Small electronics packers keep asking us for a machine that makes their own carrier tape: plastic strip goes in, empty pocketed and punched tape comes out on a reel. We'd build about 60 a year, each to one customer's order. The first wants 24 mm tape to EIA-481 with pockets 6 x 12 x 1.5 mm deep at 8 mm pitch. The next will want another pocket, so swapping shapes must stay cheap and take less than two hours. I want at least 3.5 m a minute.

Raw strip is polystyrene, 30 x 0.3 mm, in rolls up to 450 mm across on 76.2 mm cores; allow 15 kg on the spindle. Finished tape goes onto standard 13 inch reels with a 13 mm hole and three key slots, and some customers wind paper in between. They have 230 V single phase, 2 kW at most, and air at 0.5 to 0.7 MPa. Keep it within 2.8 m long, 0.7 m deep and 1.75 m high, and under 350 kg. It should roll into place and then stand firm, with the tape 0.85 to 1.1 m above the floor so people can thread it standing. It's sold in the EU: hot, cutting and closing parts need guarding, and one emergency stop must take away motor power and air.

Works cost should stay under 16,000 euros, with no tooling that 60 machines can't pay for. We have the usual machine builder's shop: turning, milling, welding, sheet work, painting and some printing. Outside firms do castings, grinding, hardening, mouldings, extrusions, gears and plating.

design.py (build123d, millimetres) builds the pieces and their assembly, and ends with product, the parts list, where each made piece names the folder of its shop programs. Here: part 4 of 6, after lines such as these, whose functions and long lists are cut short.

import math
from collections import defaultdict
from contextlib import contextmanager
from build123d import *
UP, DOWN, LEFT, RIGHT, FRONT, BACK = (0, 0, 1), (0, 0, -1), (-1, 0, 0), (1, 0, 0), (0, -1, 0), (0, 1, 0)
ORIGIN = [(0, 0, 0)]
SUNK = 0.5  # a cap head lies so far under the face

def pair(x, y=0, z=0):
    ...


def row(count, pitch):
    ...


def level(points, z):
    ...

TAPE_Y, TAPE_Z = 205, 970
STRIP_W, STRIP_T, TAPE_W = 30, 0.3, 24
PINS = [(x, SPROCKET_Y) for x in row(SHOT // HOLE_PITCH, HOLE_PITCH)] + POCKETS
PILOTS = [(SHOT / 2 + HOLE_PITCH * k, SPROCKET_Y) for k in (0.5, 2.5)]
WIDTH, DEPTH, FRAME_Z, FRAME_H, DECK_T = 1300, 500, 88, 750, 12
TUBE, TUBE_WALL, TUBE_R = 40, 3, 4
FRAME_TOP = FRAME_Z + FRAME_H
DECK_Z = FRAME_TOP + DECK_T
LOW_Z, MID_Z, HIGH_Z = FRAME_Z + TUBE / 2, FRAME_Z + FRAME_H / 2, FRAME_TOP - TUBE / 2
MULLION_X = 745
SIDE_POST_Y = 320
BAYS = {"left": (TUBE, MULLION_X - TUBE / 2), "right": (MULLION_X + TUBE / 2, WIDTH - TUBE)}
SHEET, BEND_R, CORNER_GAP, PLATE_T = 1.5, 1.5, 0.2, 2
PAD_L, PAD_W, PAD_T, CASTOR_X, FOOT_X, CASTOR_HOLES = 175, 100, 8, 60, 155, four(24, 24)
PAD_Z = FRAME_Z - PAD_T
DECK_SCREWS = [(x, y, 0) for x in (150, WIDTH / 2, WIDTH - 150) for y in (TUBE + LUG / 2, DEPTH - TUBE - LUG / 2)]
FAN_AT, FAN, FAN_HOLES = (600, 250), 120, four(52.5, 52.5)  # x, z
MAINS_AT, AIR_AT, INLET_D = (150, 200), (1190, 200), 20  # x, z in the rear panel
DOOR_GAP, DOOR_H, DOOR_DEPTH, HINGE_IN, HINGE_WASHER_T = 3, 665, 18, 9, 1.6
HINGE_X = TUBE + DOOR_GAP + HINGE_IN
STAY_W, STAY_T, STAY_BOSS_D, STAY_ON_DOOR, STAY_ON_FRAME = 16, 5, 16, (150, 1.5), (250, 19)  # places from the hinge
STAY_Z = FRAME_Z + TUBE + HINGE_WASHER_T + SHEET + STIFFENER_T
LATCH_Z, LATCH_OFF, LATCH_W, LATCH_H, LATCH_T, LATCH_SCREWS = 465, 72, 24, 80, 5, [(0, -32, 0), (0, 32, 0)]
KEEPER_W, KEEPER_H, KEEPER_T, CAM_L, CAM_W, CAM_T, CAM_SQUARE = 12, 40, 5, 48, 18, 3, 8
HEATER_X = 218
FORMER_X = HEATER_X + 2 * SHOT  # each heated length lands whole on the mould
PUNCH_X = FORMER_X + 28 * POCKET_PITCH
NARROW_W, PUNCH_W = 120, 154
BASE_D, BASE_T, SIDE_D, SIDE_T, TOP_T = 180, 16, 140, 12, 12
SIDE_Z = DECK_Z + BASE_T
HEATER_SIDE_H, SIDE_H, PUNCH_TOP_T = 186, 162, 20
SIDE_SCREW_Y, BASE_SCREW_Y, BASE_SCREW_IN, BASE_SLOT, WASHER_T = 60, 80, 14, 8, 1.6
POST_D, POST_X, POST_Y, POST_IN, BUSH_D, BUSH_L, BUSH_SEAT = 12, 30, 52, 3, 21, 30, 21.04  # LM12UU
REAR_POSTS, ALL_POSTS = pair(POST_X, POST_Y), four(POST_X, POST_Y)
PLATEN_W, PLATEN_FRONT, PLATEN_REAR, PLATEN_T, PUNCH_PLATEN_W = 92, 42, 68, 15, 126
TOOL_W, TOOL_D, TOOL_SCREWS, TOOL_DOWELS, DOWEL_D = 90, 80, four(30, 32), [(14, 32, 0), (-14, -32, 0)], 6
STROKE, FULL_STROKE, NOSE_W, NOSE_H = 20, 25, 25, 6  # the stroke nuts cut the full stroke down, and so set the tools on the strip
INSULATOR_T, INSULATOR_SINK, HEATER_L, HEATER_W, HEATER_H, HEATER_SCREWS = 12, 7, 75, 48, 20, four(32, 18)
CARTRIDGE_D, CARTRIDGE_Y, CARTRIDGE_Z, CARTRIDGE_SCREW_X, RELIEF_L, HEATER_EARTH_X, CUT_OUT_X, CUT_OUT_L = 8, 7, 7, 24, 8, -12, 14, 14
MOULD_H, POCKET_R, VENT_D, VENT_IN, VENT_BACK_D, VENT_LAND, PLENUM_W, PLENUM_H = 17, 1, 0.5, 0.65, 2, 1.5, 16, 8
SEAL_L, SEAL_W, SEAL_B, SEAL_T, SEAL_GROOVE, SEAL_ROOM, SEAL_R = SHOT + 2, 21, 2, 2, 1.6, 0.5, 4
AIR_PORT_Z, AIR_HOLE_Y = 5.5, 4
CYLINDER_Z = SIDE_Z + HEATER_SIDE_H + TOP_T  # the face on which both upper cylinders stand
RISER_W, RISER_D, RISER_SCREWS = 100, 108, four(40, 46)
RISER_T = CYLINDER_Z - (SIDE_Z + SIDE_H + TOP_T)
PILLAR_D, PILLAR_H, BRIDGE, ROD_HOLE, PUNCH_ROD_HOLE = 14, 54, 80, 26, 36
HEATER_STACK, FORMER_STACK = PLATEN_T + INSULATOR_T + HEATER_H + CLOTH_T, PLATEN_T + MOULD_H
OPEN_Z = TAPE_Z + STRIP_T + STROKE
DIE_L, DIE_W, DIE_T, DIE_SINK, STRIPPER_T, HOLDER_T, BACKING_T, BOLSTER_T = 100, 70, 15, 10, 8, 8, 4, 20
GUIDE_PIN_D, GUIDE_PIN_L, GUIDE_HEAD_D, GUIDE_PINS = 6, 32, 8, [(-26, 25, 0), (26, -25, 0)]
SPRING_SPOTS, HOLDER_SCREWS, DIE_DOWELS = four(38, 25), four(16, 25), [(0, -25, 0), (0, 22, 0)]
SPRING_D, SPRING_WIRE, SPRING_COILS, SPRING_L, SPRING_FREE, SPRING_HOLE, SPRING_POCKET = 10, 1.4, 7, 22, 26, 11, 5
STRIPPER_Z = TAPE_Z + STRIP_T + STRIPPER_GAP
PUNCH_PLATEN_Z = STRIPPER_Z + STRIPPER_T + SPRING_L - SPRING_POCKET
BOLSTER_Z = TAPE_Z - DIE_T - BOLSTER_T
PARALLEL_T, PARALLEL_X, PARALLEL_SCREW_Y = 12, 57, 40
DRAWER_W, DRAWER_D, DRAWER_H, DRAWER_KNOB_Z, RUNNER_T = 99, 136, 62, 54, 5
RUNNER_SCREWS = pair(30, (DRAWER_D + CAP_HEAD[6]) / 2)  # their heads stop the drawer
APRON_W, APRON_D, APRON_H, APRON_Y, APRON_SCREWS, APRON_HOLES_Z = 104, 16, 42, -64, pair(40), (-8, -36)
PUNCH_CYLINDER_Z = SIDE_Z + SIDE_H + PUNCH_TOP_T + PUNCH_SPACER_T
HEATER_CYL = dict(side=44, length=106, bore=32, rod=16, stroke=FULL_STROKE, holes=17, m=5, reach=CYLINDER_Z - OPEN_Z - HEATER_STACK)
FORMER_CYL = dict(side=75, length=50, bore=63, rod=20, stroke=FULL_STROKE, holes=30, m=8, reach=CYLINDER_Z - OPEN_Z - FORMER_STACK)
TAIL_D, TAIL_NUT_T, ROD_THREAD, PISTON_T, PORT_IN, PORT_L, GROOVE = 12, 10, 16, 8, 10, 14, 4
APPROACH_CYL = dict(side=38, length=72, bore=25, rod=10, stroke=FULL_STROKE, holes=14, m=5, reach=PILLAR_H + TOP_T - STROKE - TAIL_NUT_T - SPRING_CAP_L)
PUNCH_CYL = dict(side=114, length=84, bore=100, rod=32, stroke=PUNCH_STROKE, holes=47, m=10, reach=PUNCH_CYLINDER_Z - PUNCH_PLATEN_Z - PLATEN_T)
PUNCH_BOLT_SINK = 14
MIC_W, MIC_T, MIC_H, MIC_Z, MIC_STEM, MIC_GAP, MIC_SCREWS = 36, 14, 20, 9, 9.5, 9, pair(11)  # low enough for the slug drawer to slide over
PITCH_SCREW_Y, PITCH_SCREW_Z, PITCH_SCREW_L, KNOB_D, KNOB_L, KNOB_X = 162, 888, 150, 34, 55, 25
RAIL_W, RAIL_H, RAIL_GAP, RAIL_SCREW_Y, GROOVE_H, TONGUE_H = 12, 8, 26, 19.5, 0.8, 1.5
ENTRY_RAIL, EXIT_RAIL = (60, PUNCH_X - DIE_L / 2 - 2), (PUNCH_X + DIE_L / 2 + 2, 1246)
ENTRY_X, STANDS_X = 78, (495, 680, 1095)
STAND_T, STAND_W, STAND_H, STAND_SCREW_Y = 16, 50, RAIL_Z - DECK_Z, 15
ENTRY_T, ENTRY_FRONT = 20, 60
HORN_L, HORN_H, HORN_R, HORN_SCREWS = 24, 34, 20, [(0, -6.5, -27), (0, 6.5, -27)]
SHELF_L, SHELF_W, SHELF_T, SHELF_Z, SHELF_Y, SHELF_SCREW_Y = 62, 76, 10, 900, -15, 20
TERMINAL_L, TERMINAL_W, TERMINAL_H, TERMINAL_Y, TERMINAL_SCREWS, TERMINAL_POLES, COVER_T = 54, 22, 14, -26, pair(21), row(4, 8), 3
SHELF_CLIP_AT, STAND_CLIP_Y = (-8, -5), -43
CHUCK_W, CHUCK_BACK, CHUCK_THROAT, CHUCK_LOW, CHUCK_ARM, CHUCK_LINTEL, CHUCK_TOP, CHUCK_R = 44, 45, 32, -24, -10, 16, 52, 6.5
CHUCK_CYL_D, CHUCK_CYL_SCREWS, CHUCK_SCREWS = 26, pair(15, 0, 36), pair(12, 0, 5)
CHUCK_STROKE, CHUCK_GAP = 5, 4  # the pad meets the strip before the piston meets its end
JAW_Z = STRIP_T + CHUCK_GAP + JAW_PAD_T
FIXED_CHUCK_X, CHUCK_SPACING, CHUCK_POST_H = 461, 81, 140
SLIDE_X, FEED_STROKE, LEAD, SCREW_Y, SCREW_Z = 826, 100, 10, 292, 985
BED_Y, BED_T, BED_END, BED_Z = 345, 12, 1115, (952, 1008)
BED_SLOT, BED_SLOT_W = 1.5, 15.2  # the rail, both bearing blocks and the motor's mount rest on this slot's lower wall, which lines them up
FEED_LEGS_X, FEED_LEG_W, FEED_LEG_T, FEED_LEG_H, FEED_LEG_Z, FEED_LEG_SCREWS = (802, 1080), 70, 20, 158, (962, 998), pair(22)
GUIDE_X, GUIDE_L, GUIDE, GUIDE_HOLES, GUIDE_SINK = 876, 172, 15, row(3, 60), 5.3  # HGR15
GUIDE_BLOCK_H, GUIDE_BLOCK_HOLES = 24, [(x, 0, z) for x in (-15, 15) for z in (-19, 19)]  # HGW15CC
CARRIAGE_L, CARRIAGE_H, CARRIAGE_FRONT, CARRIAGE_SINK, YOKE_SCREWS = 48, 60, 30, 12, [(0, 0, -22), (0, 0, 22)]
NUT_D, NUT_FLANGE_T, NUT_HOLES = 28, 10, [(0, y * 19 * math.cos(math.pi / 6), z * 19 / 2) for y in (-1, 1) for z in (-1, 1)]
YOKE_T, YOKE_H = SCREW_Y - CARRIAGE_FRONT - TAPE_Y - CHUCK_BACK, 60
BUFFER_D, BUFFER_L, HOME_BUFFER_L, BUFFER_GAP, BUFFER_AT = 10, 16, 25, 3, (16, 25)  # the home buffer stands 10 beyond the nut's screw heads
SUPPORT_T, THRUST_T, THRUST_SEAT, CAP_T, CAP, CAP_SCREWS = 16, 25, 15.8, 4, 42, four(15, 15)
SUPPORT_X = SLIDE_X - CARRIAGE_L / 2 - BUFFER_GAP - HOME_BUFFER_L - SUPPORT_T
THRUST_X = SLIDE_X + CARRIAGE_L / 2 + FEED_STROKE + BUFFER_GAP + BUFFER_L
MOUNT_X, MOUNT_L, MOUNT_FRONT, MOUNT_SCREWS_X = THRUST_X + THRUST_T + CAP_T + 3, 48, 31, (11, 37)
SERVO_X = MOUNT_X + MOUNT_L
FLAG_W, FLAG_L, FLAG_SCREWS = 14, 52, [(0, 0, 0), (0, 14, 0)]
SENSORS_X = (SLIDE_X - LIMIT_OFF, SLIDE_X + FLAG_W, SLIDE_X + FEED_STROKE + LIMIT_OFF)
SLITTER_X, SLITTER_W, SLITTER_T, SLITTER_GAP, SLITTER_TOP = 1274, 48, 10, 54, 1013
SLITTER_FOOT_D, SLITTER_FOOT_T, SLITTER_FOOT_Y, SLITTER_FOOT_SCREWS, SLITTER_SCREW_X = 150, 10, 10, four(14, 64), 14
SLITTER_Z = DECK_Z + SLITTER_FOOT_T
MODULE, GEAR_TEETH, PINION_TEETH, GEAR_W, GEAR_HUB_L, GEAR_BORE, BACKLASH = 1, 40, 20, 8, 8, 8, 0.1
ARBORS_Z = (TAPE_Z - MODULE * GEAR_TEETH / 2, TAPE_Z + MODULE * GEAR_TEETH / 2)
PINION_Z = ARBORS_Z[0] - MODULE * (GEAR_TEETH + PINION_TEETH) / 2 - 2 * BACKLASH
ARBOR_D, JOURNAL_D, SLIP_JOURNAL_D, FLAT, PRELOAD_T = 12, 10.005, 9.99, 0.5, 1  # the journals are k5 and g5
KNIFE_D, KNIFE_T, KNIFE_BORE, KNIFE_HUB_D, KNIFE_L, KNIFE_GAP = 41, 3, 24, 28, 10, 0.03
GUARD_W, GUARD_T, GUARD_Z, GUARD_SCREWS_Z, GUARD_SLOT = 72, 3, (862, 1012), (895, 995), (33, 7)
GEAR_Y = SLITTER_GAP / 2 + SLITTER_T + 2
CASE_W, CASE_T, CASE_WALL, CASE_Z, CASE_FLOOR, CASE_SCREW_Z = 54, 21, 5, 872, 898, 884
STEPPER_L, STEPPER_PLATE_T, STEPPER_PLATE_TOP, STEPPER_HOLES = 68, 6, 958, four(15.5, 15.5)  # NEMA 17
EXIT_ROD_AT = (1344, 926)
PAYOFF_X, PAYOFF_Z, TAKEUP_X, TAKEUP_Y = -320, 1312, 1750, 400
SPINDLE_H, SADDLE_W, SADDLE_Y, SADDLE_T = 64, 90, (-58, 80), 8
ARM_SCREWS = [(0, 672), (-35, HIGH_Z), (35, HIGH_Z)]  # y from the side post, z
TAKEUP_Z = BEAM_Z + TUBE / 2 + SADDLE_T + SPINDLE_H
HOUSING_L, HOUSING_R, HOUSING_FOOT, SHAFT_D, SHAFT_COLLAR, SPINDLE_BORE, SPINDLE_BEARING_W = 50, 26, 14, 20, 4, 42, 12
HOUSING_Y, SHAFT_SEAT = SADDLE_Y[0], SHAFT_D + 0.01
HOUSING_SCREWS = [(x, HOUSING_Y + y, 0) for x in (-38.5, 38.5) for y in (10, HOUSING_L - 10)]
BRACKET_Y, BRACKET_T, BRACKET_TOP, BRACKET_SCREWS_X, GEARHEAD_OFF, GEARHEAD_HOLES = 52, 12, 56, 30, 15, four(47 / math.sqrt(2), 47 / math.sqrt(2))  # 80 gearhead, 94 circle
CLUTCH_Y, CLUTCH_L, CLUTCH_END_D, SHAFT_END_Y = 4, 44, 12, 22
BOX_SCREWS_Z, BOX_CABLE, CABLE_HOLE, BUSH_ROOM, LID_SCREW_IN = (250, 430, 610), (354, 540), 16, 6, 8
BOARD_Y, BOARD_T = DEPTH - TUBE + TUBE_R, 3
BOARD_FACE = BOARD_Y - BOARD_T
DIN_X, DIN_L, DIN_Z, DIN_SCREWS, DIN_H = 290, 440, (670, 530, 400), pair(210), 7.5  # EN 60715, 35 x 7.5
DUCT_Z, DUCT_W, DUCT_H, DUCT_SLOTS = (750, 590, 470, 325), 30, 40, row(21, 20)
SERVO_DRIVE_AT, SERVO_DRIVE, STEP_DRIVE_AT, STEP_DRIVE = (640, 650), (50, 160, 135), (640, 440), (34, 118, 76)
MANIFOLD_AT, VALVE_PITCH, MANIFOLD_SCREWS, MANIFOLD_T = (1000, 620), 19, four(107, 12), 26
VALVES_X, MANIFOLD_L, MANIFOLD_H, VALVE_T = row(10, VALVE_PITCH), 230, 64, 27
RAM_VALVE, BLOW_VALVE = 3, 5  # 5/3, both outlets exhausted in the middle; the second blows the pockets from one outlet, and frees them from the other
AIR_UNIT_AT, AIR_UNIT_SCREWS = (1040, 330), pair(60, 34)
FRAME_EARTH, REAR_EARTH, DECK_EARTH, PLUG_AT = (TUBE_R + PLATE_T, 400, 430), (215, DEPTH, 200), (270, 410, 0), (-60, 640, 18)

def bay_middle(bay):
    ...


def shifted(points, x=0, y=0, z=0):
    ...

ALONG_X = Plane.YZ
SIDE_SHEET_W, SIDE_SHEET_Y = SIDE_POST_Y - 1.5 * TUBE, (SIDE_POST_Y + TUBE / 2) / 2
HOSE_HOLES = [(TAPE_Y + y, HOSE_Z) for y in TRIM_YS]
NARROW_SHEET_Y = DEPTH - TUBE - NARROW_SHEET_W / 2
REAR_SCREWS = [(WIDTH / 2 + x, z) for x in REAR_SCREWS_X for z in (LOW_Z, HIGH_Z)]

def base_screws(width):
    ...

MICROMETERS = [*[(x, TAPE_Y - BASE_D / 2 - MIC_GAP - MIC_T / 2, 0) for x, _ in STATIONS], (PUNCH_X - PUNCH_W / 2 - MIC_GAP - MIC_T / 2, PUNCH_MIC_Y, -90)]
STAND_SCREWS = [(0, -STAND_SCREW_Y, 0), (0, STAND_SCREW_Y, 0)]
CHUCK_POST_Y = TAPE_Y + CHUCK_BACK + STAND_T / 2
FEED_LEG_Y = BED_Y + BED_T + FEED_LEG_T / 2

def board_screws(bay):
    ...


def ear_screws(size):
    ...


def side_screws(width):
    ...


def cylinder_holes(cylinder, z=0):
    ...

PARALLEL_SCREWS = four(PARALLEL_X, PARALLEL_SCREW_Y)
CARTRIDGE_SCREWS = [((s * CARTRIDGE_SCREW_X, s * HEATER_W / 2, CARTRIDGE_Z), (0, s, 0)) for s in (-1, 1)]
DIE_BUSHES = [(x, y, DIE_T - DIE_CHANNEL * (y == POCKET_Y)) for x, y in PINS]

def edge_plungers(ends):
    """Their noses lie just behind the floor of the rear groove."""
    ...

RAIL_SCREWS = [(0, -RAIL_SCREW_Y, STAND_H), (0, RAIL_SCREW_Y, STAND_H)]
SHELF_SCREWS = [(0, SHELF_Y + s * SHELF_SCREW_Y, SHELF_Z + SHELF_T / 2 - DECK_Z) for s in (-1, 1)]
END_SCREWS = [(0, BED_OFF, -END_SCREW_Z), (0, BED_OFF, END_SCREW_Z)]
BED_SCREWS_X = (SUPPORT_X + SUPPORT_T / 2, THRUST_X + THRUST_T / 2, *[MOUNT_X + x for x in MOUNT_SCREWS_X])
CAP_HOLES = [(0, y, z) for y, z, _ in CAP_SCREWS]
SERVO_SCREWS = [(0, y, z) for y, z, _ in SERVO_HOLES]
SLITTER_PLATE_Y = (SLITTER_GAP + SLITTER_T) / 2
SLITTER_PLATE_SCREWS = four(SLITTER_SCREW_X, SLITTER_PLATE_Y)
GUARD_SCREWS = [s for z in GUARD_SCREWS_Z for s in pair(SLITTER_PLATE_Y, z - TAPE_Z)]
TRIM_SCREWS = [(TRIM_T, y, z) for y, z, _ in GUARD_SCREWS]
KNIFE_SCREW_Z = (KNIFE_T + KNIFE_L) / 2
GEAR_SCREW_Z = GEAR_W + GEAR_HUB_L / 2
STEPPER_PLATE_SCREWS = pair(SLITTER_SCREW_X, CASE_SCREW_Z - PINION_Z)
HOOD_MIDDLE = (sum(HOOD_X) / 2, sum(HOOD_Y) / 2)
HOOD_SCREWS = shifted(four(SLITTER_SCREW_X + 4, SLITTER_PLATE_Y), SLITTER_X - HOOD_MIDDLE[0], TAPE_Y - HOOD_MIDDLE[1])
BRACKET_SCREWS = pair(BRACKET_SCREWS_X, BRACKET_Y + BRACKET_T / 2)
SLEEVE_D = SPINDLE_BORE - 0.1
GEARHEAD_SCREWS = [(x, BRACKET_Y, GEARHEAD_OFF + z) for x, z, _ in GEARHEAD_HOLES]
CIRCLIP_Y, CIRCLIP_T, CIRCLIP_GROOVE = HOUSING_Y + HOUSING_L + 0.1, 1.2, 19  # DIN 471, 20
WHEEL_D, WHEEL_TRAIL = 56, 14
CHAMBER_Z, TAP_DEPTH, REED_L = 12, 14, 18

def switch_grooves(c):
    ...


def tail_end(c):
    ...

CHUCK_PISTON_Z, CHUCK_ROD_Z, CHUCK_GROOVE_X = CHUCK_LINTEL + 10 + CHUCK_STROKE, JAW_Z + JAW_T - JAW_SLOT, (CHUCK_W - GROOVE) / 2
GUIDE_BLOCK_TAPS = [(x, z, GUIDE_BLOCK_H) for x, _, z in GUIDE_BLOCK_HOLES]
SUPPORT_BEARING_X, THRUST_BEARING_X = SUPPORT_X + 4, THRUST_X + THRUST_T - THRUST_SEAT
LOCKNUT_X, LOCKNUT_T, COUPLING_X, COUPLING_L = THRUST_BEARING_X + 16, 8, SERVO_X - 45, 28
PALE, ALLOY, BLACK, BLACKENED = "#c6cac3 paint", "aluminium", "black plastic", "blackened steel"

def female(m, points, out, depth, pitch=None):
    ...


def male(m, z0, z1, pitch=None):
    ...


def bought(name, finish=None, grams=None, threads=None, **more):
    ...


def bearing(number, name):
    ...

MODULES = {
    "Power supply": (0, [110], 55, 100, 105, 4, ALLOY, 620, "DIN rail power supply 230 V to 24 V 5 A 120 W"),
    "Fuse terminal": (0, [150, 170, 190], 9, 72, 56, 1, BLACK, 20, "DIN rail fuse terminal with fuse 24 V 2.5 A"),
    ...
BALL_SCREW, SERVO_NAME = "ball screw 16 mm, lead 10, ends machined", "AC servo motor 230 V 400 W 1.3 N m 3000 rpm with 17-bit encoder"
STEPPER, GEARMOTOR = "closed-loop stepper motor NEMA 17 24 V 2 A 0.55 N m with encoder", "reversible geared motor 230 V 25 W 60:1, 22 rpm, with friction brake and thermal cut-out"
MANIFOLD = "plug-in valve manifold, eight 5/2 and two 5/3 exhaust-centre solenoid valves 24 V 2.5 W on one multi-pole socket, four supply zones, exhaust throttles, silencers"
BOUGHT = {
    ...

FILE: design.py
    "Die bush": bought("hardened and ground die bush 3 x 8, bore 1.6", "steel", 0.3), "Guide pin": bought("hardened and ground headed guide pin 6 x 32", "steel", 7, material="hardened shaft steel"),
    "Cartridge heater": bought("cartridge heater 8 x 75, 230 V 200 W, with strain relief and flexing leads", "stainless steel", 22, material="stainless steel 304"),
    "Thermal cutout": bought("bimetal thermal cut-out 250 C, 24 V 2 A, manual reset, M4 stud", "white ceramic", 6, male(4, 0, -6)),
    "Thermocouple": bought("type K thermocouple M6", "stainless steel", 4, male(6, 0, -6)),
    "Ceramic terminal": bought("ceramic terminal block 4-way 230 V 10 A", "white ceramic", 40),
    "Micrometer": bought("micrometer head 0 to 13 mm", "chrome", 45),
    "Guide rail": bought("profile rail HGR15", "steel", 250), "Guide block": bought("profile rail block HGW15CC with wipers", "steel", 170, female(5, GUIDE_BLOCK_TAPS, UP, 9)),
    "Ball screw": bought(BALL_SCREW, "steel", 350, male(12, LOCKNUT_X - SUPPORT_X, LOCKNUT_X + LOCKNUT_T + 1 - SUPPORT_X, 1)), "Ball nut": bought(BALL_SCREW, "steel", 230),
    "Bearing nut": bought("precision lock nut M12 x 1", BLACKENED, 10, female(12, ORIGIN, DOWN, LOCKNUT_T, 1)),
    **bearing(6000, "BEARING 6000"), **bearing(6004, "BEARING 6004"), **bearing(6900, "BEARING 6900"), **bearing(7001, "angular-contact ball bearing 7001, 12 x 28 x 8"),
    "Servo coupling": bought("clamp disc coupling 10 to 14 mm, 4 N m", ALLOY, 45), "Slip clutch": bought("clamp-hub slip clutch 12 to 10 mm, 0.2 to 2 N m", ALLOY, 160),
    "Servo stator": bought(SERVO_NAME, "#2c2f33 paint", 1000), "Servo rotor": bought(SERVO_NAME, "steel", 300),
    "Stepper stator": bought(STEPPER, "#2c2f33 paint", 300, female(3, STEPPER_HOLES, UP, 5)), "Stepper rotor": bought(STEPPER, "steel", 100),
    "Gearmotor": bought(GEARMOTOR, "#9aa0a0 paint", 2200, female(5, shifted(GEARHEAD_SCREWS, y=BRACKET_T), FRONT, 12)), "Gearmotor shaft": bought(GEARMOTOR, "steel", 100),
    **{name: bought(f"polyurethane rubber buffer {BUFFER_D} x {length} with M4 stud", "black rubber", 3, male(4, 0, -6)) for name, length in (("Buffer", BUFFER_L), ("Home buffer", HOME_BUFFER_L))},
    "Tape reel": bought("13 inch carrier tape reel for 24 mm tape, EIA-481", "#2f62a8 plastic", 300, prop=True),
    "DIN rail": bought("DIN rail 35 x 7.5", "zinc steel", 150), "Wiring duct": bought("slotted wiring duct 30 x 40", "#9b9e9b plastic", 120),
    **{name: bought(title, colour, grams) for name, (*_, colour, grams, title) in MODULES.items()},
    "Servo drive": bought("AC servo drive 230 V 400 W, 8.5 A peak, with safe torque off", "#3c3f42 plastic", 1100),
    "Stepper drive": bought("closed-loop stepper drive 24 V 3 A", BLACK, 280),
    "Fan": bought("fan 24 V 4 W, 120 mm", BLACK, 180, female(4, FAN_HOLES, DOWN, 25)),
    "Manifold": bought(MANIFOLD, ALLOY, 850), "Valve": bought(MANIFOLD, "#bdbdb4 plastic", 110), "Centre valve": bought(MANIFOLD, "#bdbdb4 plastic", 150),
    "Air unit": bought("air preparation unit G1/4: lockout valve, filter-regulator, coalescing filter, dump valve 24 V, pressure switch", "#c9c7bb plastic", 1300),
}
# Set screws, shoulder screws, spring caps and the screws in the piston rods go in with medium thread lock
SCREW_STANDARDS = {"Cap": "ISO4762", "Button": "ISO7380", "Countersunk": "ISO10642", "Set": "ISO4026"}

# ---------------------------------------------------------------- places, in the order of assembly

places, bodies, joins, order = defaultdict(list), defaultdict(list), [], []
benches, extents = [order], {}
HERE = Location()
OVER, TO_X, TO_Y, TO_VIEWER = Rot(0, 180, 0), Rot(0, 90, 0), Rot(-90, 0, 0), Rot(90, 0, 0)


def new(piece, *spots, body="frame"):
    """Lists copies of a piece, and gives their names."""
    first = len(places[piece]) + 1
    places[piece] += spots
    names = [f"{piece}-{first + k}" for k in range(len(spots))]
    bodies[body] += names
    return names


def step(names, way=UP, path=None):
    """path: the whole way of something that is fitted inside, from its place outward."""
    benches[-1].append({"put": list(names), **({"path": path} if path else {"from": [round(v, 4) for v in way]})})
    return names


def put(piece, *spots, way=UP, body="frame"):
    return step(new(piece, *spots, body=body), way)


@contextmanager
def group(name, way):
    """What is put inside is built aside, and then comes from that way as one."""
    steps = []
    benches.append(steps)
    yield
    benches.pop()
    benches[-1].append({"group": name, "steps": steps})
    step([f"@{name}"], way)


def join(kind, these, those):
    count = max(len(these), len(those))
    joins.extend([these[k % len(these)], those[k % len(those)], kind] for k in range(count))


def each(frame, points):
    return [frame * Pos(*q) for q in points]


def seen_as(frame, way):
    return tuple((frame * Pos(*way)).position - frame.position)


def fit(piece, frame, points, out, lift=0, body="frame", path=None):
    """Puts fasteners on a frame's points, their heads toward out."""
    spots = [frame * Plane(Vector(*q) + Vector(out) * lift, z_dir=out).location for q in points]
    return step(new(piece, *spots, body=body), seen_as(frame, out), path)


def screw(size, frame, points, out, lift=0, body="frame", kind="Cap", path=None):
    return fit(f"{kind} screw {size}", frame, points, out, lift, body, path)


def front(x, y, z):
    """A frame on a face that looks at the viewer: x to the right, y up."""
    return Pos(x, y, z) * TO_VIEWER


def fit_bearing(number, spot, way, body, shaft=None):
    """Its inner ring is pressed onto that shaft, or without one is a push fit that is clamped; its outer ring is a push fit."""
    inner, outer = new(f"Bearing {number} inner ring", spot, body=body), new(f"Bearing {number} outer ring", spot)
    step(inner + outer, way)
    if shaft:
        join("press", inner, shaft)


def fit_earth_stud(at, out, sheet, body="frame"):
    join("weld", [sheet], fit("Earth stud", HERE, [at], out, body=body))
    fit("Toothed washer M5", HERE, [at], out, 5, body)
    fit("Earth nut", HERE, [at], out, 5.6, body)


def fit_rivet_nuts(m, points, out, tubes, path=None):
    join("crimp", fit(f"Rivet nut M{m}", HERE, points, out, path=path), tubes)


DOORS = (("left", -1, HINGE_X), ("right", 1, WIDTH - HINGE_X))


def from_hinge(bay, place, z=STAY_Z):
    side, hinge_x = next((side, x) for name, side, x in DOORS if name == bay)
    return (hinge_x - side * place[0], HINGE_IN + place[1], z)


def weld_frame():
    near, far_x, far_y = TUBE / 2, WIDTH - TUBE / 2, DEPTH - TUBE / 2
    legs = put("Leg", Pos(near, near, MID_Z))
    left = put("Cross rail", Pos(near, DEPTH / 2, LOW_Z) * TO_Y, way=BACK) + put("Arm rail", Pos(near, DEPTH / 2, HIGH_Z) * TO_Y, way=BACK)
    legs += put("Leg", Pos(near, far_y, MID_Z), way=BACK)
    posts = put("Left post", Pos(near, SIDE_POST_Y, MID_Z), way=LEFT)
    fronts = put("Front rail", Pos(WIDTH / 2, near, LOW_Z) * TO_X, Pos(WIDTH / 2, near, HIGH_Z) * Rot(0, -90, 0), way=RIGHT)
    rears = put("Rear rail", *[Pos(WIDTH / 2, far_y, z) * TO_X for z in (LOW_Z, HIGH_Z)], way=RIGHT)
    legs += put("Leg", *[Pos(far_x, y, MID_Z) for y in (near, far_y)], way=RIGHT)
    right = put("Cross rail", *[Pos(far_x, DEPTH / 2, z) * TO_Y for z in (LOW_Z, HIGH_Z)], way=RIGHT)
    posts += put("Right post", Pos(far_x, SIDE_POST_Y, MID_Z), way=RIGHT)
    mullions = put("Mullion", Pos(MULLION_X, near, MID_Z), way=FRONT) + put("Mullion", Pos(MULLION_X, far_y, MID_Z), way=BACK)
    for rails, ends in ((left, (legs[0], legs[1], posts[0])), (right, (legs[2], legs[3], posts[1])), (fronts, (legs[0], legs[2], mullions[0])), (rears, (legs[1], legs[3], mullions[1]))):
        for end in ends:
            join("weld", rails, [end])
    corners = [Pos(x, y, PAD_Z) * Rot(0, 0, turn) for x, turn in ((CASTOR_X, 0), (WIDTH - CASTOR_X, 180)) for y in (PAD_W / 2, DEPTH - PAD_W / 2)]
    pads = put("Corner pad", *corners, way=DOWN)
    join("weld", pads, legs)
    join("weld", pads, [fronts[0], rears[0]])
    join("weld", put("Floor sheet", Pos(WIDTH / 2, DEPTH / 2, FRAME_Z + TUBE - TUBE_R)) * 4, [fronts[0], rears[0], left[0], right[0]])
    for k, (side, x, way, rails) in enumerate((("Left", TUBE_R + PLATE_T / 2, LEFT, left), ("Right", WIDTH - TUBE_R - PLATE_T / 2, RIGHT, right))):
        wide = put(f"{side} side sheet", Pos(x, SIDE_SHEET_Y, MID_Z) * ALONG_X.location, way=way)
        narrow = put("Narrow side sheet", Pos(x, NARROW_SHEET_Y, MID_Z) * ALONG_X.location, way=way)
        join("weld", wide, [legs[2 * k], posts[k], *rails])
        join("weld", narrow, [legs[2 * k + 1], posts[k], *rails])
    join("weld", put("Lug", *each(Pos(0, 0, FRAME_TOP), DECK_SCREWS)), [fronts[1], rears[1]])
    for bay in BAYS:
        join("weld", put("Lug", *[front(x, BOARD_Y, z) for x, z in board_screws(bay)], way=BACK), [rears[0], rears[0], rears[1], rears[1]])
    join("weld", put("Keeper", *[front(MULLION_X + x, DOOR_DEPTH, LATCH_Z) for x in row(2, TUBE + KEEPER_W)], way=FRONT), mullions[:1])
    join("weld", put("Stay boss", *[Pos(*from_hinge(bay, STAY_ON_FRAME, FRAME_Z + TUBE)) for bay in BAYS], way=FRONT), fronts[:1])
    fit_earth_stud(FRAME_EARTH, RIGHT, "Narrow side sheet-1")
    for z, out, carrier in ((FRAME_Z + TUBE, UP, fronts[:1]), (FRAME_TOP - TUBE, DOWN, fronts[1:])):
        fit_rivet_nuts(5, [(x, HINGE_IN, z) for *_, x in DOORS], out, carrier, [(0, 0, 25 * out[2]), (0, -60, 0)])
    fit_rivet_nuts(5, [(x, DEPTH, z) for x, z in REAR_SCREWS], BACK, rears)
    fit_rivet_nuts(6, [(0, SIDE_POST_Y + y, z) for y, z in ARM_SCREWS], LEFT, [posts[0], left[1], left[1]])
    for x, out, post in ((0, LEFT, posts[:1]), (WIDTH, RIGHT, posts[1:])):
        fit_rivet_nuts(6, [(x, SIDE_POST_Y, z) for z in BOX_SCREWS_Z], out, post)
    join("press", fit("Cable bush", HERE, [(WIDTH - TUBE_R, y, z) for y, z in HOSE_HOLES], RIGHT), ["Right side sheet-1"])
    return corners


def fit_castors(corners):
    for k, corner in enumerate(corners, 1):
        castor = corner * Rot(0, 0, 180)
        step(new("Castor fork", castor) + new("Castor wheel", castor * Pos(WHEEL_TRAIL, -11, WHEEL_D / 2 - PAD_Z) * TO_Y), DOWN)
        screw("M6x10", corner, CASTOR_HOLES, DOWN, 3)
        foot = corner * Pos(FOOT_X - CASTOR_X, 0, -PAD_Z)
        with group(f"foot {k}", DOWN):
            step(new("Foot pad", foot) + new("Foot stem", foot), UP)
            put("Foot nut", foot * Pos(0, 0, PAD_Z - 14.8))


BOARD = front(0, BOARD_FACE, 0)


def fit_panels():
    with group("electrical panel", FRONT):
        put("Electrical panel", front(bay_middle("left"), BOARD_Y, MID_Z))
        rails = put("DIN rail", *[BOARD * Pos(DIN_X, z) for z in DIN_Z], way=FRONT)
        ducts = put("Wiring duct", *[BOARD * Pos(DIN_X, z) for z in DUCT_Z], way=FRONT)
        for heights, lift in ((DIN_Z, 1), (DUCT_Z, 1.5)):
            screw("M4x6", BOARD, [s for z in heights for s in shifted(DIN_SCREWS, DIN_X, z)], UP, lift, kind="Button")
        join("snap", put("Duct lid", *places["Wiring duct"], way=FRONT), ducts)
        for name, (rail_number, xs, *_) in MODULES.items():
            join("snap", put(name, *[BOARD * Pos(x, DIN_Z[rail_number]) for x in xs], way=FRONT), [rails[rail_number]])
        for name, at, size in (("Servo drive", SERVO_DRIVE_AT, SERVO_DRIVE), ("Stepper drive", STEP_DRIVE_AT, STEP_DRIVE)):
            put(name, BOARD * Pos(*at), way=FRONT)
            screw("M4x8", BOARD * Pos(*at), ear_screws(size), UP, 3, kind="Button")
    with group("air panel", FRONT):
        put("Air panel", front(bay_middle("right"), BOARD_Y, MID_Z))
        manifold, unit = BOARD * Pos(*MANIFOLD_AT), BOARD * Pos(*AIR_UNIT_AT)
        valves = [name for k, x in enumerate(VALVES_X) for name in new("Centre valve" if k in (RAM_VALVE, BLOW_VALVE) else "Valve", manifold * Pos(x, 0, MANIFOLD_T))]
        step(new("Manifold", manifold) + valves, FRONT)
        screw("M4x30", manifold, MANIFOLD_SCREWS, UP, MANIFOLD_T)
        put("Air unit", unit, way=FRONT)
        screw("M4x8", unit, AIR_UNIT_SCREWS, UP, 3, kind="Button")
    screw("M8x12", BOARD, shifted(board_screws("left") + board_screws("right")), UP)
    rear = front(0, DEPTH, 0)
    with group("rear panel", BACK):
        put("Rear panel", rear * Pos(WIDTH / 2, MID_Z))
        fit_earth_stud(REAR_EARTH, FRONT, "Rear panel-1")
        put("Fan", rear * Pos(*FAN_AT), way=FRONT)
        screw("M4x12", rear * Pos(*FAN_AT), FAN_HOLES, DOWN, PLATE_T, kind="Button")
        for name, at in (("Mains gland", MAINS_AT), ("Air inlet", AIR_AT)):
            fit(name, rear, shifted([at]), DOWN, PLATE_T)
            fit("Inlet nut", rear, shifted([at]), UP)
    screw("M5x12", rear, shifted(REAR_SCREWS), DOWN, PLATE_T, kind="Button")
    put("Mains plug", Pos(*PLUG_AT) * Rot(0, -90, 0))


DECK = Pos(0, 0, DECK_Z)


def fit_cylinder(title, spot, way, body, c):
    """One reed switch sees the piston with the tool open, the other with it shut."""
    unit = new(f"{title} cylinder", spot) + new(f"{title} piston", spot, body=body)
    if title != "Approach":
        rest, grooves = CHAMBER_Z + c["stroke"] + PISTON_T / 2, switch_grooves(c)
        unit += new(f"{title} switch", *[spot * Pos((GROOVE - c["side"]) / 2, y, rest - travel) for y, travel in ((grooves[0], 0), (grooves[-1], min(STROKE, c["stroke"])))])
    step(unit, way)


def fit_platen(frame, toward, body, dowels):
    """Ball bushes lose their play if pressed: they are set in retaining compound for 175 C."""
    with group(f"{body} platen", toward):
        platen = put("Platen", frame, body=body)
        join("glue", put("Ball bush", *each(frame, REAR_POSTS), way=toward, body=body), platen)
        if dowels:
            join("press", put("Dowel", *each(frame, level(TOOL_DOWELS, 4)), way=toward, body=body), platen)
    screw("M8x45" if toward == UP else "M8x20", frame, [(0, 0, PLATEN_T - 8 - SUNK)], UP, body=body)


def fit_heater(frame, toward, body):
    fit_platen(frame, toward, body, False)
    insulator, heater = frame * Pos(0, 0, PLATEN_T), frame * Pos(0, 0, PLATEN_T + INSULATOR_T)
    with group(f"{body} block", toward):
        brass = put("Heater block", heater, body=body)
        join("glue", put("Release cloth", heater * Pos(0, 0, HEATER_H), way=toward, body=body), brass)
        leads_left = heater * Rot(0, 0, 180 * (toward == DOWN))
        put("Cartridge heater", *[leads_left * Pos(-HEATER_L / 2, y, CARTRIDGE_Z) * TO_X for y in row(2, 2 * CARTRIDGE_Y)], way=LEFT, body=body)
        for (x, _, z), out in CARTRIDGE_SCREWS:
            screw("M4x10", heater, [(x, 0, z)], out, CARTRIDGE_Y + CARTRIDGE_D / 2 + 10, body, "Set")
        fit("Thermocouple", heater, [(0, HEATER_W / 2, CARTRIDGE_Z)], BACK, body=body)
        fit("Thermal cutout", heater, [(CUT_OUT_X, HEATER_W / 2, CARTRIDGE_Z)], BACK, body=body)
        earth = [(HEATER_EARTH_X, HEATER_W / 2, CARTRIDGE_Z)]
        fit("Toothed washer M4", heater, earth, BACK, body=body)
        screw("M4x8", heater, earth, BACK, 0.5, body, "Button")
        put("Insulator", insulator, way=seen_as(frame, DOWN), body=body)
        fit("Washer M4", insulator, HEATER_SCREWS, DOWN, -INSULATOR_SINK, body)
        screw("M4x12", insulator, HEATER_SCREWS, DOWN, 0.8 - INSULATOR_SINK, body)
    screw("M5x16", insulator, TOOL_SCREWS, UP, INSULATOR_T - 5 - SUNK, body)


def fit_forming_tool(frame, toward, body):
    fit_platen(frame, toward, body, True)
    seat_of_tool = frame * Pos(0, 0, PLATEN_T)
    tool = put("Mould" if toward == UP else "Pressure plate", seat_of_tool, way=toward, body=body)
    screw("M5x16", seat_of_tool, TOOL_SCREWS, UP, MOULD_H - NOSE_H - 5 - SUNK, body)
    if toward == DOWN:
        join("glue", put("Forming seal", seat_of_tool * Pos(0, 0, MOULD_H - SEAL_GROOVE), way=DOWN, body=body), tool)
    fit("Air fitting", seat_of_tool, [(0, TOOL_D / 2, AIR_PORT_Z)], BACK, body=body)


def fit_sides(piece, station, width):
    put(piece, *each(station, pair((width - SIDE_T) / 2, 0, BASE_T)))
    screw("M6x20", station, side_screws(width), DOWN, -6 - SUNK)


def bolt_down(station, width):
    fit("Washer", station, base_screws(width), UP, BASE_T)
    screw("M6x25", station, base_screws(width), UP, BASE_T + WASHER_T)


def lower_half(title, station, c, stack, body, tooling):
    base = put(f"{title} base", station)
    fit_cylinder(title, station * OVER, DOWN, body, c)
    screw(f"M{c['m']}x20", station, cylinder_holes(c), UP, BASE_T - c["m"] - SUNK)
    join("press", put(f"{title} post", *each(station, level(REAR_POSTS, POST_IN))), base)
    put("Rod extension", station * Pos(0, 0, c["reach"]), body=body)
    tooling(station * Pos(0, 0, TAPE_Z - DECK_Z - STROKE - stack), UP, body)


def fit_return_spring(cylinder, c, body):
    """Holds the hanging tool up when the air is dumped."""
    put("Return spring", cylinder * Pos(0, 0, c["length"]), body=body)
    put("Spring cap", cylinder * Pos(0, 0, tail_end(c)), body=body)


def build_heater():
    station, top = Pos(HEATER_X, TAPE_Y, DECK_Z), Pos(HEATER_X, TAPE_Y, SIDE_Z + HEATER_SIDE_H)
    with group("heating station", UP):
        lower_half("Heater", station, HEATER_CYL, HEATER_STACK, "lower heater", fit_heater)
        fit_sides("Heater side", station, NARROW_W)
        with group("heater head", UP):
            put("Heater top", top)
            fit_cylinder("Heater", Pos(HEATER_X, TAPE_Y, CYLINDER_Z), UP, "upper heater", HEATER_CYL)
            screw("M5x16", top, cylinder_holes(HEATER_CYL), DOWN, -5 - SUNK)
            fit_heater(Pos(HEATER_X, TAPE_Y, OPEN_Z + HEATER_STACK) * OVER, DOWN, "upper heater")
        screw("M6x16", top, side_screws(NARROW_W), UP, TOP_T - 6 - SUNK)
        fit_return_spring(Pos(HEATER_X, TAPE_Y, CYLINDER_Z), HEATER_CYL, "upper heater")
    bolt_down(station, NARROW_W)


BRIDGE_Z = CYLINDER_Z + FORMER_CYL["length"] + PILLAR_H


def build_former():
    station, top, cylinder, bridge = (Pos(FORMER_X, TAPE_Y, z) for z in (DECK_Z, SIDE_Z + SIDE_H, CYLINDER_Z, BRIDGE_Z))
    riser = top * Pos(0, 0, TOP_T)
    with group("forming station", UP):
        lower_half("Former", station, FORMER_CYL, FORMER_STACK, "mould", fit_forming_tool)
        fit_sides("Station side", station, NARROW_W)
        with group("forming head", UP):
            put("Cylinder riser", riser)
            fit_cylinder("Former", cylinder, UP, "forming ram", FORMER_CYL)
            screw("M8x25", riser, cylinder_holes(FORMER_CYL), DOWN, -11)
            put("Former top", top, way=DOWN)
            screw("M6x25", riser, RISER_SCREWS, UP, RISER_T - 9)
            fit_forming_tool(Pos(FORMER_X, TAPE_Y, OPEN_Z + FORMER_STACK) * OVER, DOWN, "forming ram")
        screw("M6x16", top, side_screws(NARROW_W), UP, TOP_T - 6 - SUNK)
        fit_return_spring(cylinder, FORMER_CYL, "forming ram")
        put("Pillar", *each(cylinder, cylinder_holes(FORMER_CYL, FORMER_CYL["length"])))
        # The slim cylinder closes the tool at low force while the large one's valve exhausts both its sides; then the large one clamps
        with group("approach cylinder", UP):
            put("Bridge", bridge)
            fit_cylinder("Approach", bridge * Pos(0, 0, TOP_T), UP, "forming ram", APPROACH_CYL)
            screw("M5x16", bridge, cylinder_holes(APPROACH_CYL), DOWN, -5 - SUNK)
        screw("M8x70", bridge, cylinder_holes(FORMER_CYL), UP, TOP_T - 8 - SUNK)
    bolt_down(station, NARROW_W)


def build_punch():
    heights = (DECK_Z, BOLSTER_Z, TAPE_Z - DIE_T, STRIPPER_Z, PUNCH_PLATEN_Z - BACKING_T - HOLDER_T, PUNCH_PLATEN_Z, SIDE_Z + SIDE_H, PUNCH_CYLINDER_Z)
    station, bolster, die, stripper, holder, platen, top, cylinder = (Pos(PUNCH_X, TAPE_Y, z) for z in heights)
    put("Cross key", station)
    with group("punching station", UP):
        put("Punch base", station)
        put("Parallel", *each(station, pair(PARALLEL_X, 0, BASE_T)))
        screw("M6x20", station, PARALLEL_SCREWS, DOWN, -6 - SUNK)
        put("Drawer runner", station * Pos(0, 0, BASE_T))
        screw("M6x12", station, RUNNER_SCREWS, UP, BASE_T + RUNNER_T)
        plate = put("Bolster", bolster)
        screw("M6x25", bolster, PARALLEL_SCREWS, UP, BOLSTER_T - 6 - SUNK)
        join("press", put("Punch post", *each(bolster, level(ALL_POSTS, POST_IN))), plate)
        join("press", put("Dowel", *each(die, level(DIE_DOWELS, -10))), plate)
        with group("die", UP):
            join("press", put("Die plate", die), put("Die bush", *each(die, DIE_BUSHES)))
        screw("M5x16", die, SPRING_SPOTS, UP, DIE_T - DIE_SINK)
        put("Punch spring", *each(die, ALL_POSTS), body="punch")
        fit_sides("Station side", station, PUNCH_W)
        with group("punch head", UP):
            put("Punch top", top)
            put("Punch apron", top * Pos(0, APRON_Y, 0), way=DOWN)
            screw("M4x8", top * Pos(0, APRON_Y, 0), APRON_SCREWS, DOWN, SHEET, kind="Button")
            put("Punch spacer", top * Pos(0, 0, PUNCH_TOP_T))
            fit_cylinder("Punch", cylinder, UP, "punch", PUNCH_CYL)
            screw("M10x100", cylinder, cylinder_holes(PUNCH_CYL), UP, PUNCH_CYL["length"] - PUNCH_BOLT_SINK)
            with group("punch platen", DOWN):
                plate = put("Punch platen", platen, body="punch")
                join("glue", put("Ball bush", *each(platen, level(ALL_POSTS, PLATEN_T - BUSH_L)), way=DOWN, body="punch"), plate)
                join("press", put("Dowel", *each(holder, level(DIE_DOWELS, 1)), way=DOWN, body="punch"), plate)
            screw("M8x20", platen, ORIGIN, DOWN, -8 - SUNK, "punch")
            with group("pin pack", DOWN):
                join("press", put("Pin holder", holder, body="punch"), put("Guide pin", *each(holder, level(GUIDE_PINS, HOLDER_T)), body="punch"))
                put("Punch pin", *each(holder, level(PINS, HOLDER_T)), body="punch")
                put("Pilot", *each(holder, level(PILOTS, HOLDER_T)), body="punch")
                put("Backing plate", holder * Pos(0, 0, HOLDER_T), body="punch")
            screw("M4x20", holder, HOLDER_SCREWS, DOWN, -4 - SUNK, "punch")
            put("Stripper spring", *each(stripper, level(SPRING_SPOTS, STRIPPER_T)), way=DOWN, body="punch")
            put("Stripper", stripper, way=DOWN, body="stripper")
            fit("Stripper screw", platen, SPRING_SPOTS, DOWN, -SPRING_POCKET, "punch")
        screw("M6x25", top, side_screws(PUNCH_W), UP, PUNCH_TOP_T - 6 - SUNK)
    bolt_down(station, PUNCH_W)
    drawer, knob = station * Pos(0, 0, BASE_T + RUNNER_T) * OVER, [(0, -DRAWER_D / 2, -DRAWER_KNOB_Z)]
    with group("drawer", FRONT):
        put("Slug drawer", drawer, body="drawer")
        fit("Drawer knob", drawer, knob, FRONT, body="drawer")
        screw("M4x8", drawer, knob, BACK, SHEET, "drawer", "Button")


def fit_adjusters():
    for k, (x, y, turn) in enumerate(MICROMETERS, 1):
        frame = Pos(x, y, DECK_Z) * Rot(0, 0, turn)
        with group(f"micrometer {k}", UP):
            put("Micrometer block", frame)
            fit("Micrometer", frame, [(0, -MIC_T / 2, MIC_Z)], FRONT)
            screw("M4x5", frame, [(0, 0, MIC_Z + MIC_STEM / 2)], UP, 5, kind="Set")
        screw("M4x25", frame, MIC_SCREWS, UP, MIC_H - 4 - SUNK)
    stand, shelf = Pos(ENTRY_X, TAPE_Y, DECK_Z), Pos(ENTRY_X + (ENTRY_T + SHELF_L) / 2, TAPE_Y + SHELF_Y, SHELF_Z)
    horn = Pos(ENTRY_X - ENTRY_T / 2, TAPE_Y, TAPE_Z)
    with group("entry stand", UP):
        upright_plate = put("Entry stand", stand)
        board = put("Terminal shelf", shelf, way=RIGHT)
        screw("M4x25", stand, shifted(SHELF_SCREWS, -ENTRY_T / 2), LEFT, -4 - SUNK)
        put("Ceramic terminal", shelf * Pos(0, TERMINAL_Y, SHELF_T))
        put("Terminal cover", shelf * Pos(0, TERMINAL_Y, SHELF_T + TERMINAL_H))
        screw("M4x25", shelf, shifted(TERMINAL_SCREWS, 0, TERMINAL_Y), UP, SHELF_T + TERMINAL_H + COVER_T)
        join("glue", put("Cable clip", shelf * Pos(*SHELF_CLIP_AT, SHELF_T), way=BACK), board)
        join("glue", put("Cable clip", stand * Pos(0, STAND_CLIP_Y, STAND_H) * Rot(0, 0, 90)), upright_plate)
        put("Entry horn", horn, way=LEFT)
        screw("M4x25", horn, HORN_SCREWS, LEFT, HORN_L - 9)
    put("Rail stand", *[Pos(x, TAPE_Y, DECK_Z) for x in STANDS_X])
    screw("M6x25", DECK, [s for x in (ENTRY_X, *STANDS_X) for s in shifted(STAND_SCREWS, x, TAPE_Y)], DOWN, DECK_T)
    axis = Pos(0, PITCH_SCREW_Y, PITCH_SCREW_Z)
    with group("pitch screw", LEFT):
        fit("Pitch screw", axis, [(HEATER_X - NARROW_W / 2 - PITCH_SCREW_L, 0, 0)], LEFT)
        put("Lock nut", axis * Pos(KNOB_X, 0, 0) * TO_X, way=LEFT)
        put("Pitch knob", axis * Pos(KNOB_X - KNOB_L, 0, 0) * TO_X, way=LEFT)


CHUCKS = {"fixed jaw": FIXED_CHUCK_X, "first jaw": SLIDE_X - CHUCK_SPACING, "second jaw": SLIDE_X}


def fit_chuck(jaw, body):
    frame = Pos(CHUCKS[jaw], TAPE_Y, TAPE_Z)
    put("Chuck frame", frame, way=FRONT, body=body)
    screw("M5x20", frame, CHUCK_SCREWS, FRONT, -CHUCK_THROAT, body)
    with group(jaw, FRONT):
        gripping = frame * Pos(CHUCK_GROOVE_X, 0, CHUCK_PISTON_Z + PISTON_T / 2 - CHUCK_GAP)
        step(new("Chuck cylinder", frame, body=body) + new("Chuck piston", frame, body=jaw) + new("Chuck switch", gripping, body=body), UP)
        plate = put("Chuck jaw", frame * Pos(0, 0, JAW_Z), way=DOWN, body=jaw)
        screw("M4x12", frame, [(0, 0, JAW_Z)], DOWN, body=jaw, kind="Countersunk")
        join("glue", plate, put("Jaw pad", frame * Pos(0, 0, JAW_Z), way=DOWN, body=jaw))
    screw("M4x30", frame, CHUCK_CYL_SCREWS, FRONT, CHUCK_CYL_D / 2 - 4 - SUNK, body)


def build_feed():
    at = lambda x: Pos(x, SCREW_Y, SCREW_Z)
    axis, carriage, guide = at(0), at(SLIDE_X), front(0, BED_Y + BED_SLOT, SCREW_Z)
    bed_screws = lambda xs: screw("M5x16", axis, [s for x in xs for s in shifted(END_SCREWS, x)], BACK, BED_T - 5 - SUNK)
    with group("feed", UP):
        put("Feed bed", at(SUPPORT_X))
        put("Guide rail", guide * Pos(GUIDE_X, 0), way=FRONT)
        screw("M4x16", guide, [(GUIDE_X + x, 0, 0) for x in GUIDE_HOLES], UP, GUIDE - GUIDE_SINK)
        put("Guide block", guide * Pos(SLIDE_X, 0), way=LEFT, body="slide")
        put("Carriage", carriage, way=FRONT, body="slide")
        screw("M5x55", carriage, GUIDE_BLOCK_HOLES, FRONT, CARRIAGE_FRONT - CARRIAGE_SINK, "slide")
        shaft = new("Ball screw", at(SUPPORT_X) * TO_X, body="feed screw")
        step(shaft + new("Ball nut", at(SLIDE_X - CARRIAGE_L / 2), body="slide"), LEFT)
        screw("M5x20", carriage, NUT_HOLES, LEFT, CARRIAGE_L / 2 + NUT_FLANGE_T, "slide")
        for name, buffer, x, way, inward, face, screws_x in (("Support block", "Home buffer", SUPPORT_X, LEFT, RIGHT, SUPPORT_T, BED_SCREWS_X[0]), ("Thrust block", "Buffer", THRUST_X, RIGHT, LEFT, 0, BED_SCREWS_X[1])):
            with group(name.lower(), way):
                put(name, at(x))
                fit(buffer, at(x), [(face, *BUFFER_AT)], inward)
            bed_screws([screws_x])
        fit_bearing(6000, at(SUPPORT_BEARING_X) * TO_X, LEFT, "feed screw", shaft)
        for x in (THRUST_BEARING_X, THRUST_BEARING_X + 8):
            fit_bearing(7001, at(x) * TO_X, RIGHT, "feed screw")
        put("Bearing nut", at(LOCKNUT_X) * TO_X, way=RIGHT, body="feed screw")
        put("Bearing cap", at(LOCKNUT_X) * TO_X, way=RIGHT)
        screw("M3x10", at(LOCKNUT_X), CAP_HOLES, RIGHT, CAP_T)
        coupling = put("Servo coupling", at(COUPLING_X) * TO_X, way=RIGHT, body="feed screw")
        put("Motor mount", at(MOUNT_X), way=RIGHT)
        bed_screws(BED_SCREWS_X[2:])
        servo = at(SERVO_X) * ALONG_X.location
        rotor = new("Servo rotor", servo, body="feed screw")
        step(new("Servo stator", servo) + rotor, RIGHT)
        join("clamp", coupling, shaft + rotor)
        screw("M5x16", at(SERVO_X), SERVO_SCREWS, RIGHT, 8)
        sensors = [(x, BED_Y + BED_T / 2, BED_Z[1]) for x in SENSORS_X]
        put("Slide sensor", *each(HERE, sensors))
        screw("M3x12", HERE, sensors, UP, 6)
        put("Sensor flag", carriage * Pos(0, 0, CARRIAGE_H / 2), body="slide")
        screw("M3x8", carriage, FLAG_SCREWS, UP, CARRIAGE_H / 2 + PLATE_T, "slide")
        put("Chuck yoke", carriage * Pos(0, -CARRIAGE_FRONT, 0), way=FRONT, body="slide")
        screw("M5x16", carriage, YOKE_SCREWS, FRONT, CARRIAGE_FRONT + YOKE_T - 5 - SUNK, "slide")
        fit_chuck("first jaw", "slide")
        fit_chuck("second jaw", "slide")
        put("Feed leg", *[Pos(x, FEED_LEG_Y, DECK_Z) for x in FEED_LEGS_X], way=BACK)
        screw("M6x30", HERE, [(x, FEED_LEG_Y, z) for x in FEED_LEGS_X for z in FEED_LEG_Z], BACK, FEED_LEG_T / 2)
    screw("M8x25", DECK, [s for x in FEED_LEGS_X for s in shifted(FEED_LEG_SCREWS, x, FEED_LEG_Y)], DOWN, DECK_T)
    post = Pos(FIXED_CHUCK_X, CHUCK_POST_Y, DECK_Z)
    with group("fixed chuck", UP):
        put("Chuck post", post)
        fit_chuck("fixed jaw", "frame")
    screw("M6x25", post, pair(STAND_SCREW_Y), DOWN, DECK_T)


def fit_rails():
    for run, ends, way in (("entry", ENTRY_RAIL, LEFT), ("exit", EXIT_RAIL, RIGHT)):
        start = Pos(ends[0], TAPE_Y, TAPE_Z)
        put(f"Front {run} rail", start, way=way)
        with group(f"rear {run} rail", way):
            put(f"Rear {run} rail", start)
            put("Edge plunger", *[spot * TO_VIEWER for spot in each(start, edge_plungers(ends))], way=BACK)
    screw("M4x16", DECK, [s for x in (ENTRY_X, *STANDS_X) for s in shifted(RAIL_SCREWS, x, TAPE_Y)], UP, RAIL_H, kind="Button")


def fit_knife(arbor, z, hub_forward, way, body):
    knife = arbor * Pos(0, 0, z) * Rot(180 * hub_forward, 0, 0)
    with group(f"knife {len(places['Knife']) + 1}", way):
        join("press", put("Knife hub", knife, body=body), put("Knife", knife, way=seen_as(knife, DOWN), body=body))
    screw("M4x5", knife, [(ARBOR_D / 2 - FLAT, 0, KNIFE_SCREW_Z)], RIGHT, 5, body, "Set")


TRIM_GUIDE = Pos(SLITTER_X + SLITTER_W / 2, TAPE_Y, TAPE_Z)

def build_slitter():
    foot, plates = Pos(SLITTER_X, TAPE_Y, DECK_Z), Pos(SLITTER_X, TAPE_Y, SLITTER_Z)
    lower, upper = (Pos(SLITTER_X, TAPE_Y, z) * TO_Y * Rot(0, 0, turn) for z, turn in zip(ARBORS_Z, (0, 180 / GEAR_TEETH)))
    arbors, edge = ((upper, "upper knives"), (lower, "lower knives")), TAPE_W / 2
    with group("slitter", UP):
        put("Rear slitter plate", plates * Pos(0, SLITTER_PLATE_Y, 0))
        for arbor, body in arbors:
            with group(body, FRONT):
                shaft = put("Arbor", arbor, body=body)
                if arbor is upper:
                    fit_knife(arbor, edge + KNIFE_GAP, False, BACK, body)
                else:
                    fit_knife(arbor, edge, True, BACK, body)
                    fit_knife(arbor, -edge, False, FRONT, body)
                fit_bearing(6900, arbor * Pos(0, 0, SLITTER_GAP / 2), BACK, body, shaft)
        fit_knife(upper, -edge - KNIFE_GAP, True, FRONT, "upper knives")
        with group("front plate", FRONT):
            put("Front slitter plate", plates * Pos(0, -SLITTER_PLATE_Y, 0) * Rot(0, 0, 180))
            for arbor, body in arbors:
                put("Bearing spring", arbor * Pos(0, 0, -SLITTER_GAP / 2 - 6 - PRELOAD_T), way=BACK)
                fit_bearing(6900, arbor * Pos(0, 0, -SLITTER_GAP / 2 - 6), BACK, body)
        for arbor, body in arbors:
            fit("Washer", arbor, ORIGIN, DOWN, SLITTER_GAP / 2 + 6, body)
            screw("M5x10", arbor, ORIGIN, DOWN, SLITTER_GAP / 2 + 6 + WASHER_T, body, "Button")
        put("Slitter foot", foot, way=DOWN)
        screw("M5x16", foot, SLITTER_PLATE_SCREWS, DOWN, -5 - SUNK)
        guard = Pos(SLITTER_X - SLITTER_W / 2, TAPE_Y, TAPE_Z) * ALONG_X.location
        put("Nip guard", guard, way=LEFT)
        screw("M4x10", guard, GUARD_SCREWS, DOWN, GUARD_T, kind="Button")
        put("Trim guide", TRIM_GUIDE, way=RIGHT)
        screw("M4x30", TRIM_GUIDE, TRIM_SCREWS, RIGHT)
        for arbor, body in arbors:
            put("Slitter gear", arbor * Pos(0, 0, GEAR_Y), way=BACK, body=body)
            screw("M4x5", arbor, [(GEAR_BORE / 2 - FLAT, 0, GEAR_Y + GEAR_SCREW_Z)], RIGHT, 5, body, "Set")
    screw("M6x20", foot, shifted(SLITTER_FOOT_SCREWS, y=SLITTER_FOOT_Y), UP, SLITTER_FOOT_T)
    face = TAPE_Y + SLITTER_GAP / 2 + SLITTER_T + CASE_T
    plate, pinion = front(SLITTER_X, face, PINION_Z), Pos(SLITTER_X, TAPE_Y + GEAR_Y, PINION_Z) * TO_Y * Rot(0, 0, 180 / PINION_TEETH)
    motor, rod = plate * Pos(0, 0, -STEPPER_PLATE_T), front(EXIT_ROD_AT[0], face, EXIT_ROD_AT[1])
    put("Gear case", front(SLITTER_X, face, CASE_SCREW_Z), way=BACK)
    with group("slitter drive", BACK):
        put("Stepper plate", plate)
        step(new("Stepper stator", motor) + new("Stepper rotor", motor * Rot(0, 0, -180 / PINION_TEETH), body="slitter pinion"), BACK)
        screw("M3x10", plate, STEPPER_HOLES, UP)
        put("Slitter pinion", pinion, way=FRONT, body="slitter pinion")
        screw("M4x5", pinion, [(2, 0, GEAR_SCREW_Z)], RIGHT, 5, "slitter pinion", "Set")
    screw("M5x35", plate, STEPPER_PLATE_SCREWS, DOWN, STEPPER_PLATE_T)
    put("Guide rod", rod, way=FRONT)
    screw("M8x25", rod, ORIGIN, DOWN, STEPPER_PLATE_T)
    hood = Pos(*HOOD_MIDDLE, SLITTER_TOP + SHEET)
    put("Slitter hood", hood)
    screw("M4x8", hood, HOOD_SCREWS, UP, kind="Button")


PAYOFF, TAKEUP = Pos(PAYOFF_X, SIDE_POST_Y, PAYOFF_Z), Pos(TAKEUP_X, TAKEUP_Y, TAKEUP_Z)


def fit_spindle(frame, shaft_piece, body):
    along = lambda y: frame * Pos(0, y, 0) * TO_Y
    shaft = [f"{shaft_piece}-1"]
    with group(f"{body} spindle", UP):
        put("Spindle housing", frame)
        put("Bearing sleeve", along(HOUSING_Y + SPINDLE_BEARING_W), way=FRONT)
        screw("M5x5", frame, [(0, HOUSING_Y + HOUSING_L / 2, SLEEVE_D / 2)], UP, 5, kind="Set")
        with group(f"{body} shaft", FRONT):
            put(shaft_piece, along(0), body=body)
            fit_bearing(6004, along(HOUSING_Y), BACK, body, shaft)
        fit_bearing(6004, along(HOUSING_Y + HOUSING_L - SPINDLE_BEARING_W), BACK, body, shaft)
        join("snap", put("Circlip", along(CIRCLIP_Y), way=BACK, body=body), shaft)
    screw("M6x20", frame, HOUSING_SCREWS, UP, HOUSING_FOOT - SPINDLE_H)
    clutch = put("Slip clutch", along(CLUTCH_Y), way=BACK, body=body)
    with group(f"{body} motor", BACK):
        put("Motor bracket", frame)
        output = new("Gearmotor shaft", along(0), body=body)
        step(new("Gearmotor", frame) + output, BACK)
        screw("M5x20", frame, GEARHEAD_SCREWS, FRONT)
    screw("M6x20", frame, BRACKET_SCREWS, DOWN, SPINDLE_H + SADDLE_T)
    join("clamp", clutch, shaft + output)


def brace_place(x, y, z, rise, angle):
    """x, z: the corner between the upright's face and the beam's top."""
    return Pos(x + rise / math.tan(math.radians(angle)) / 2, y, z + rise / 2) * Rot(0, 90 + angle, 0)
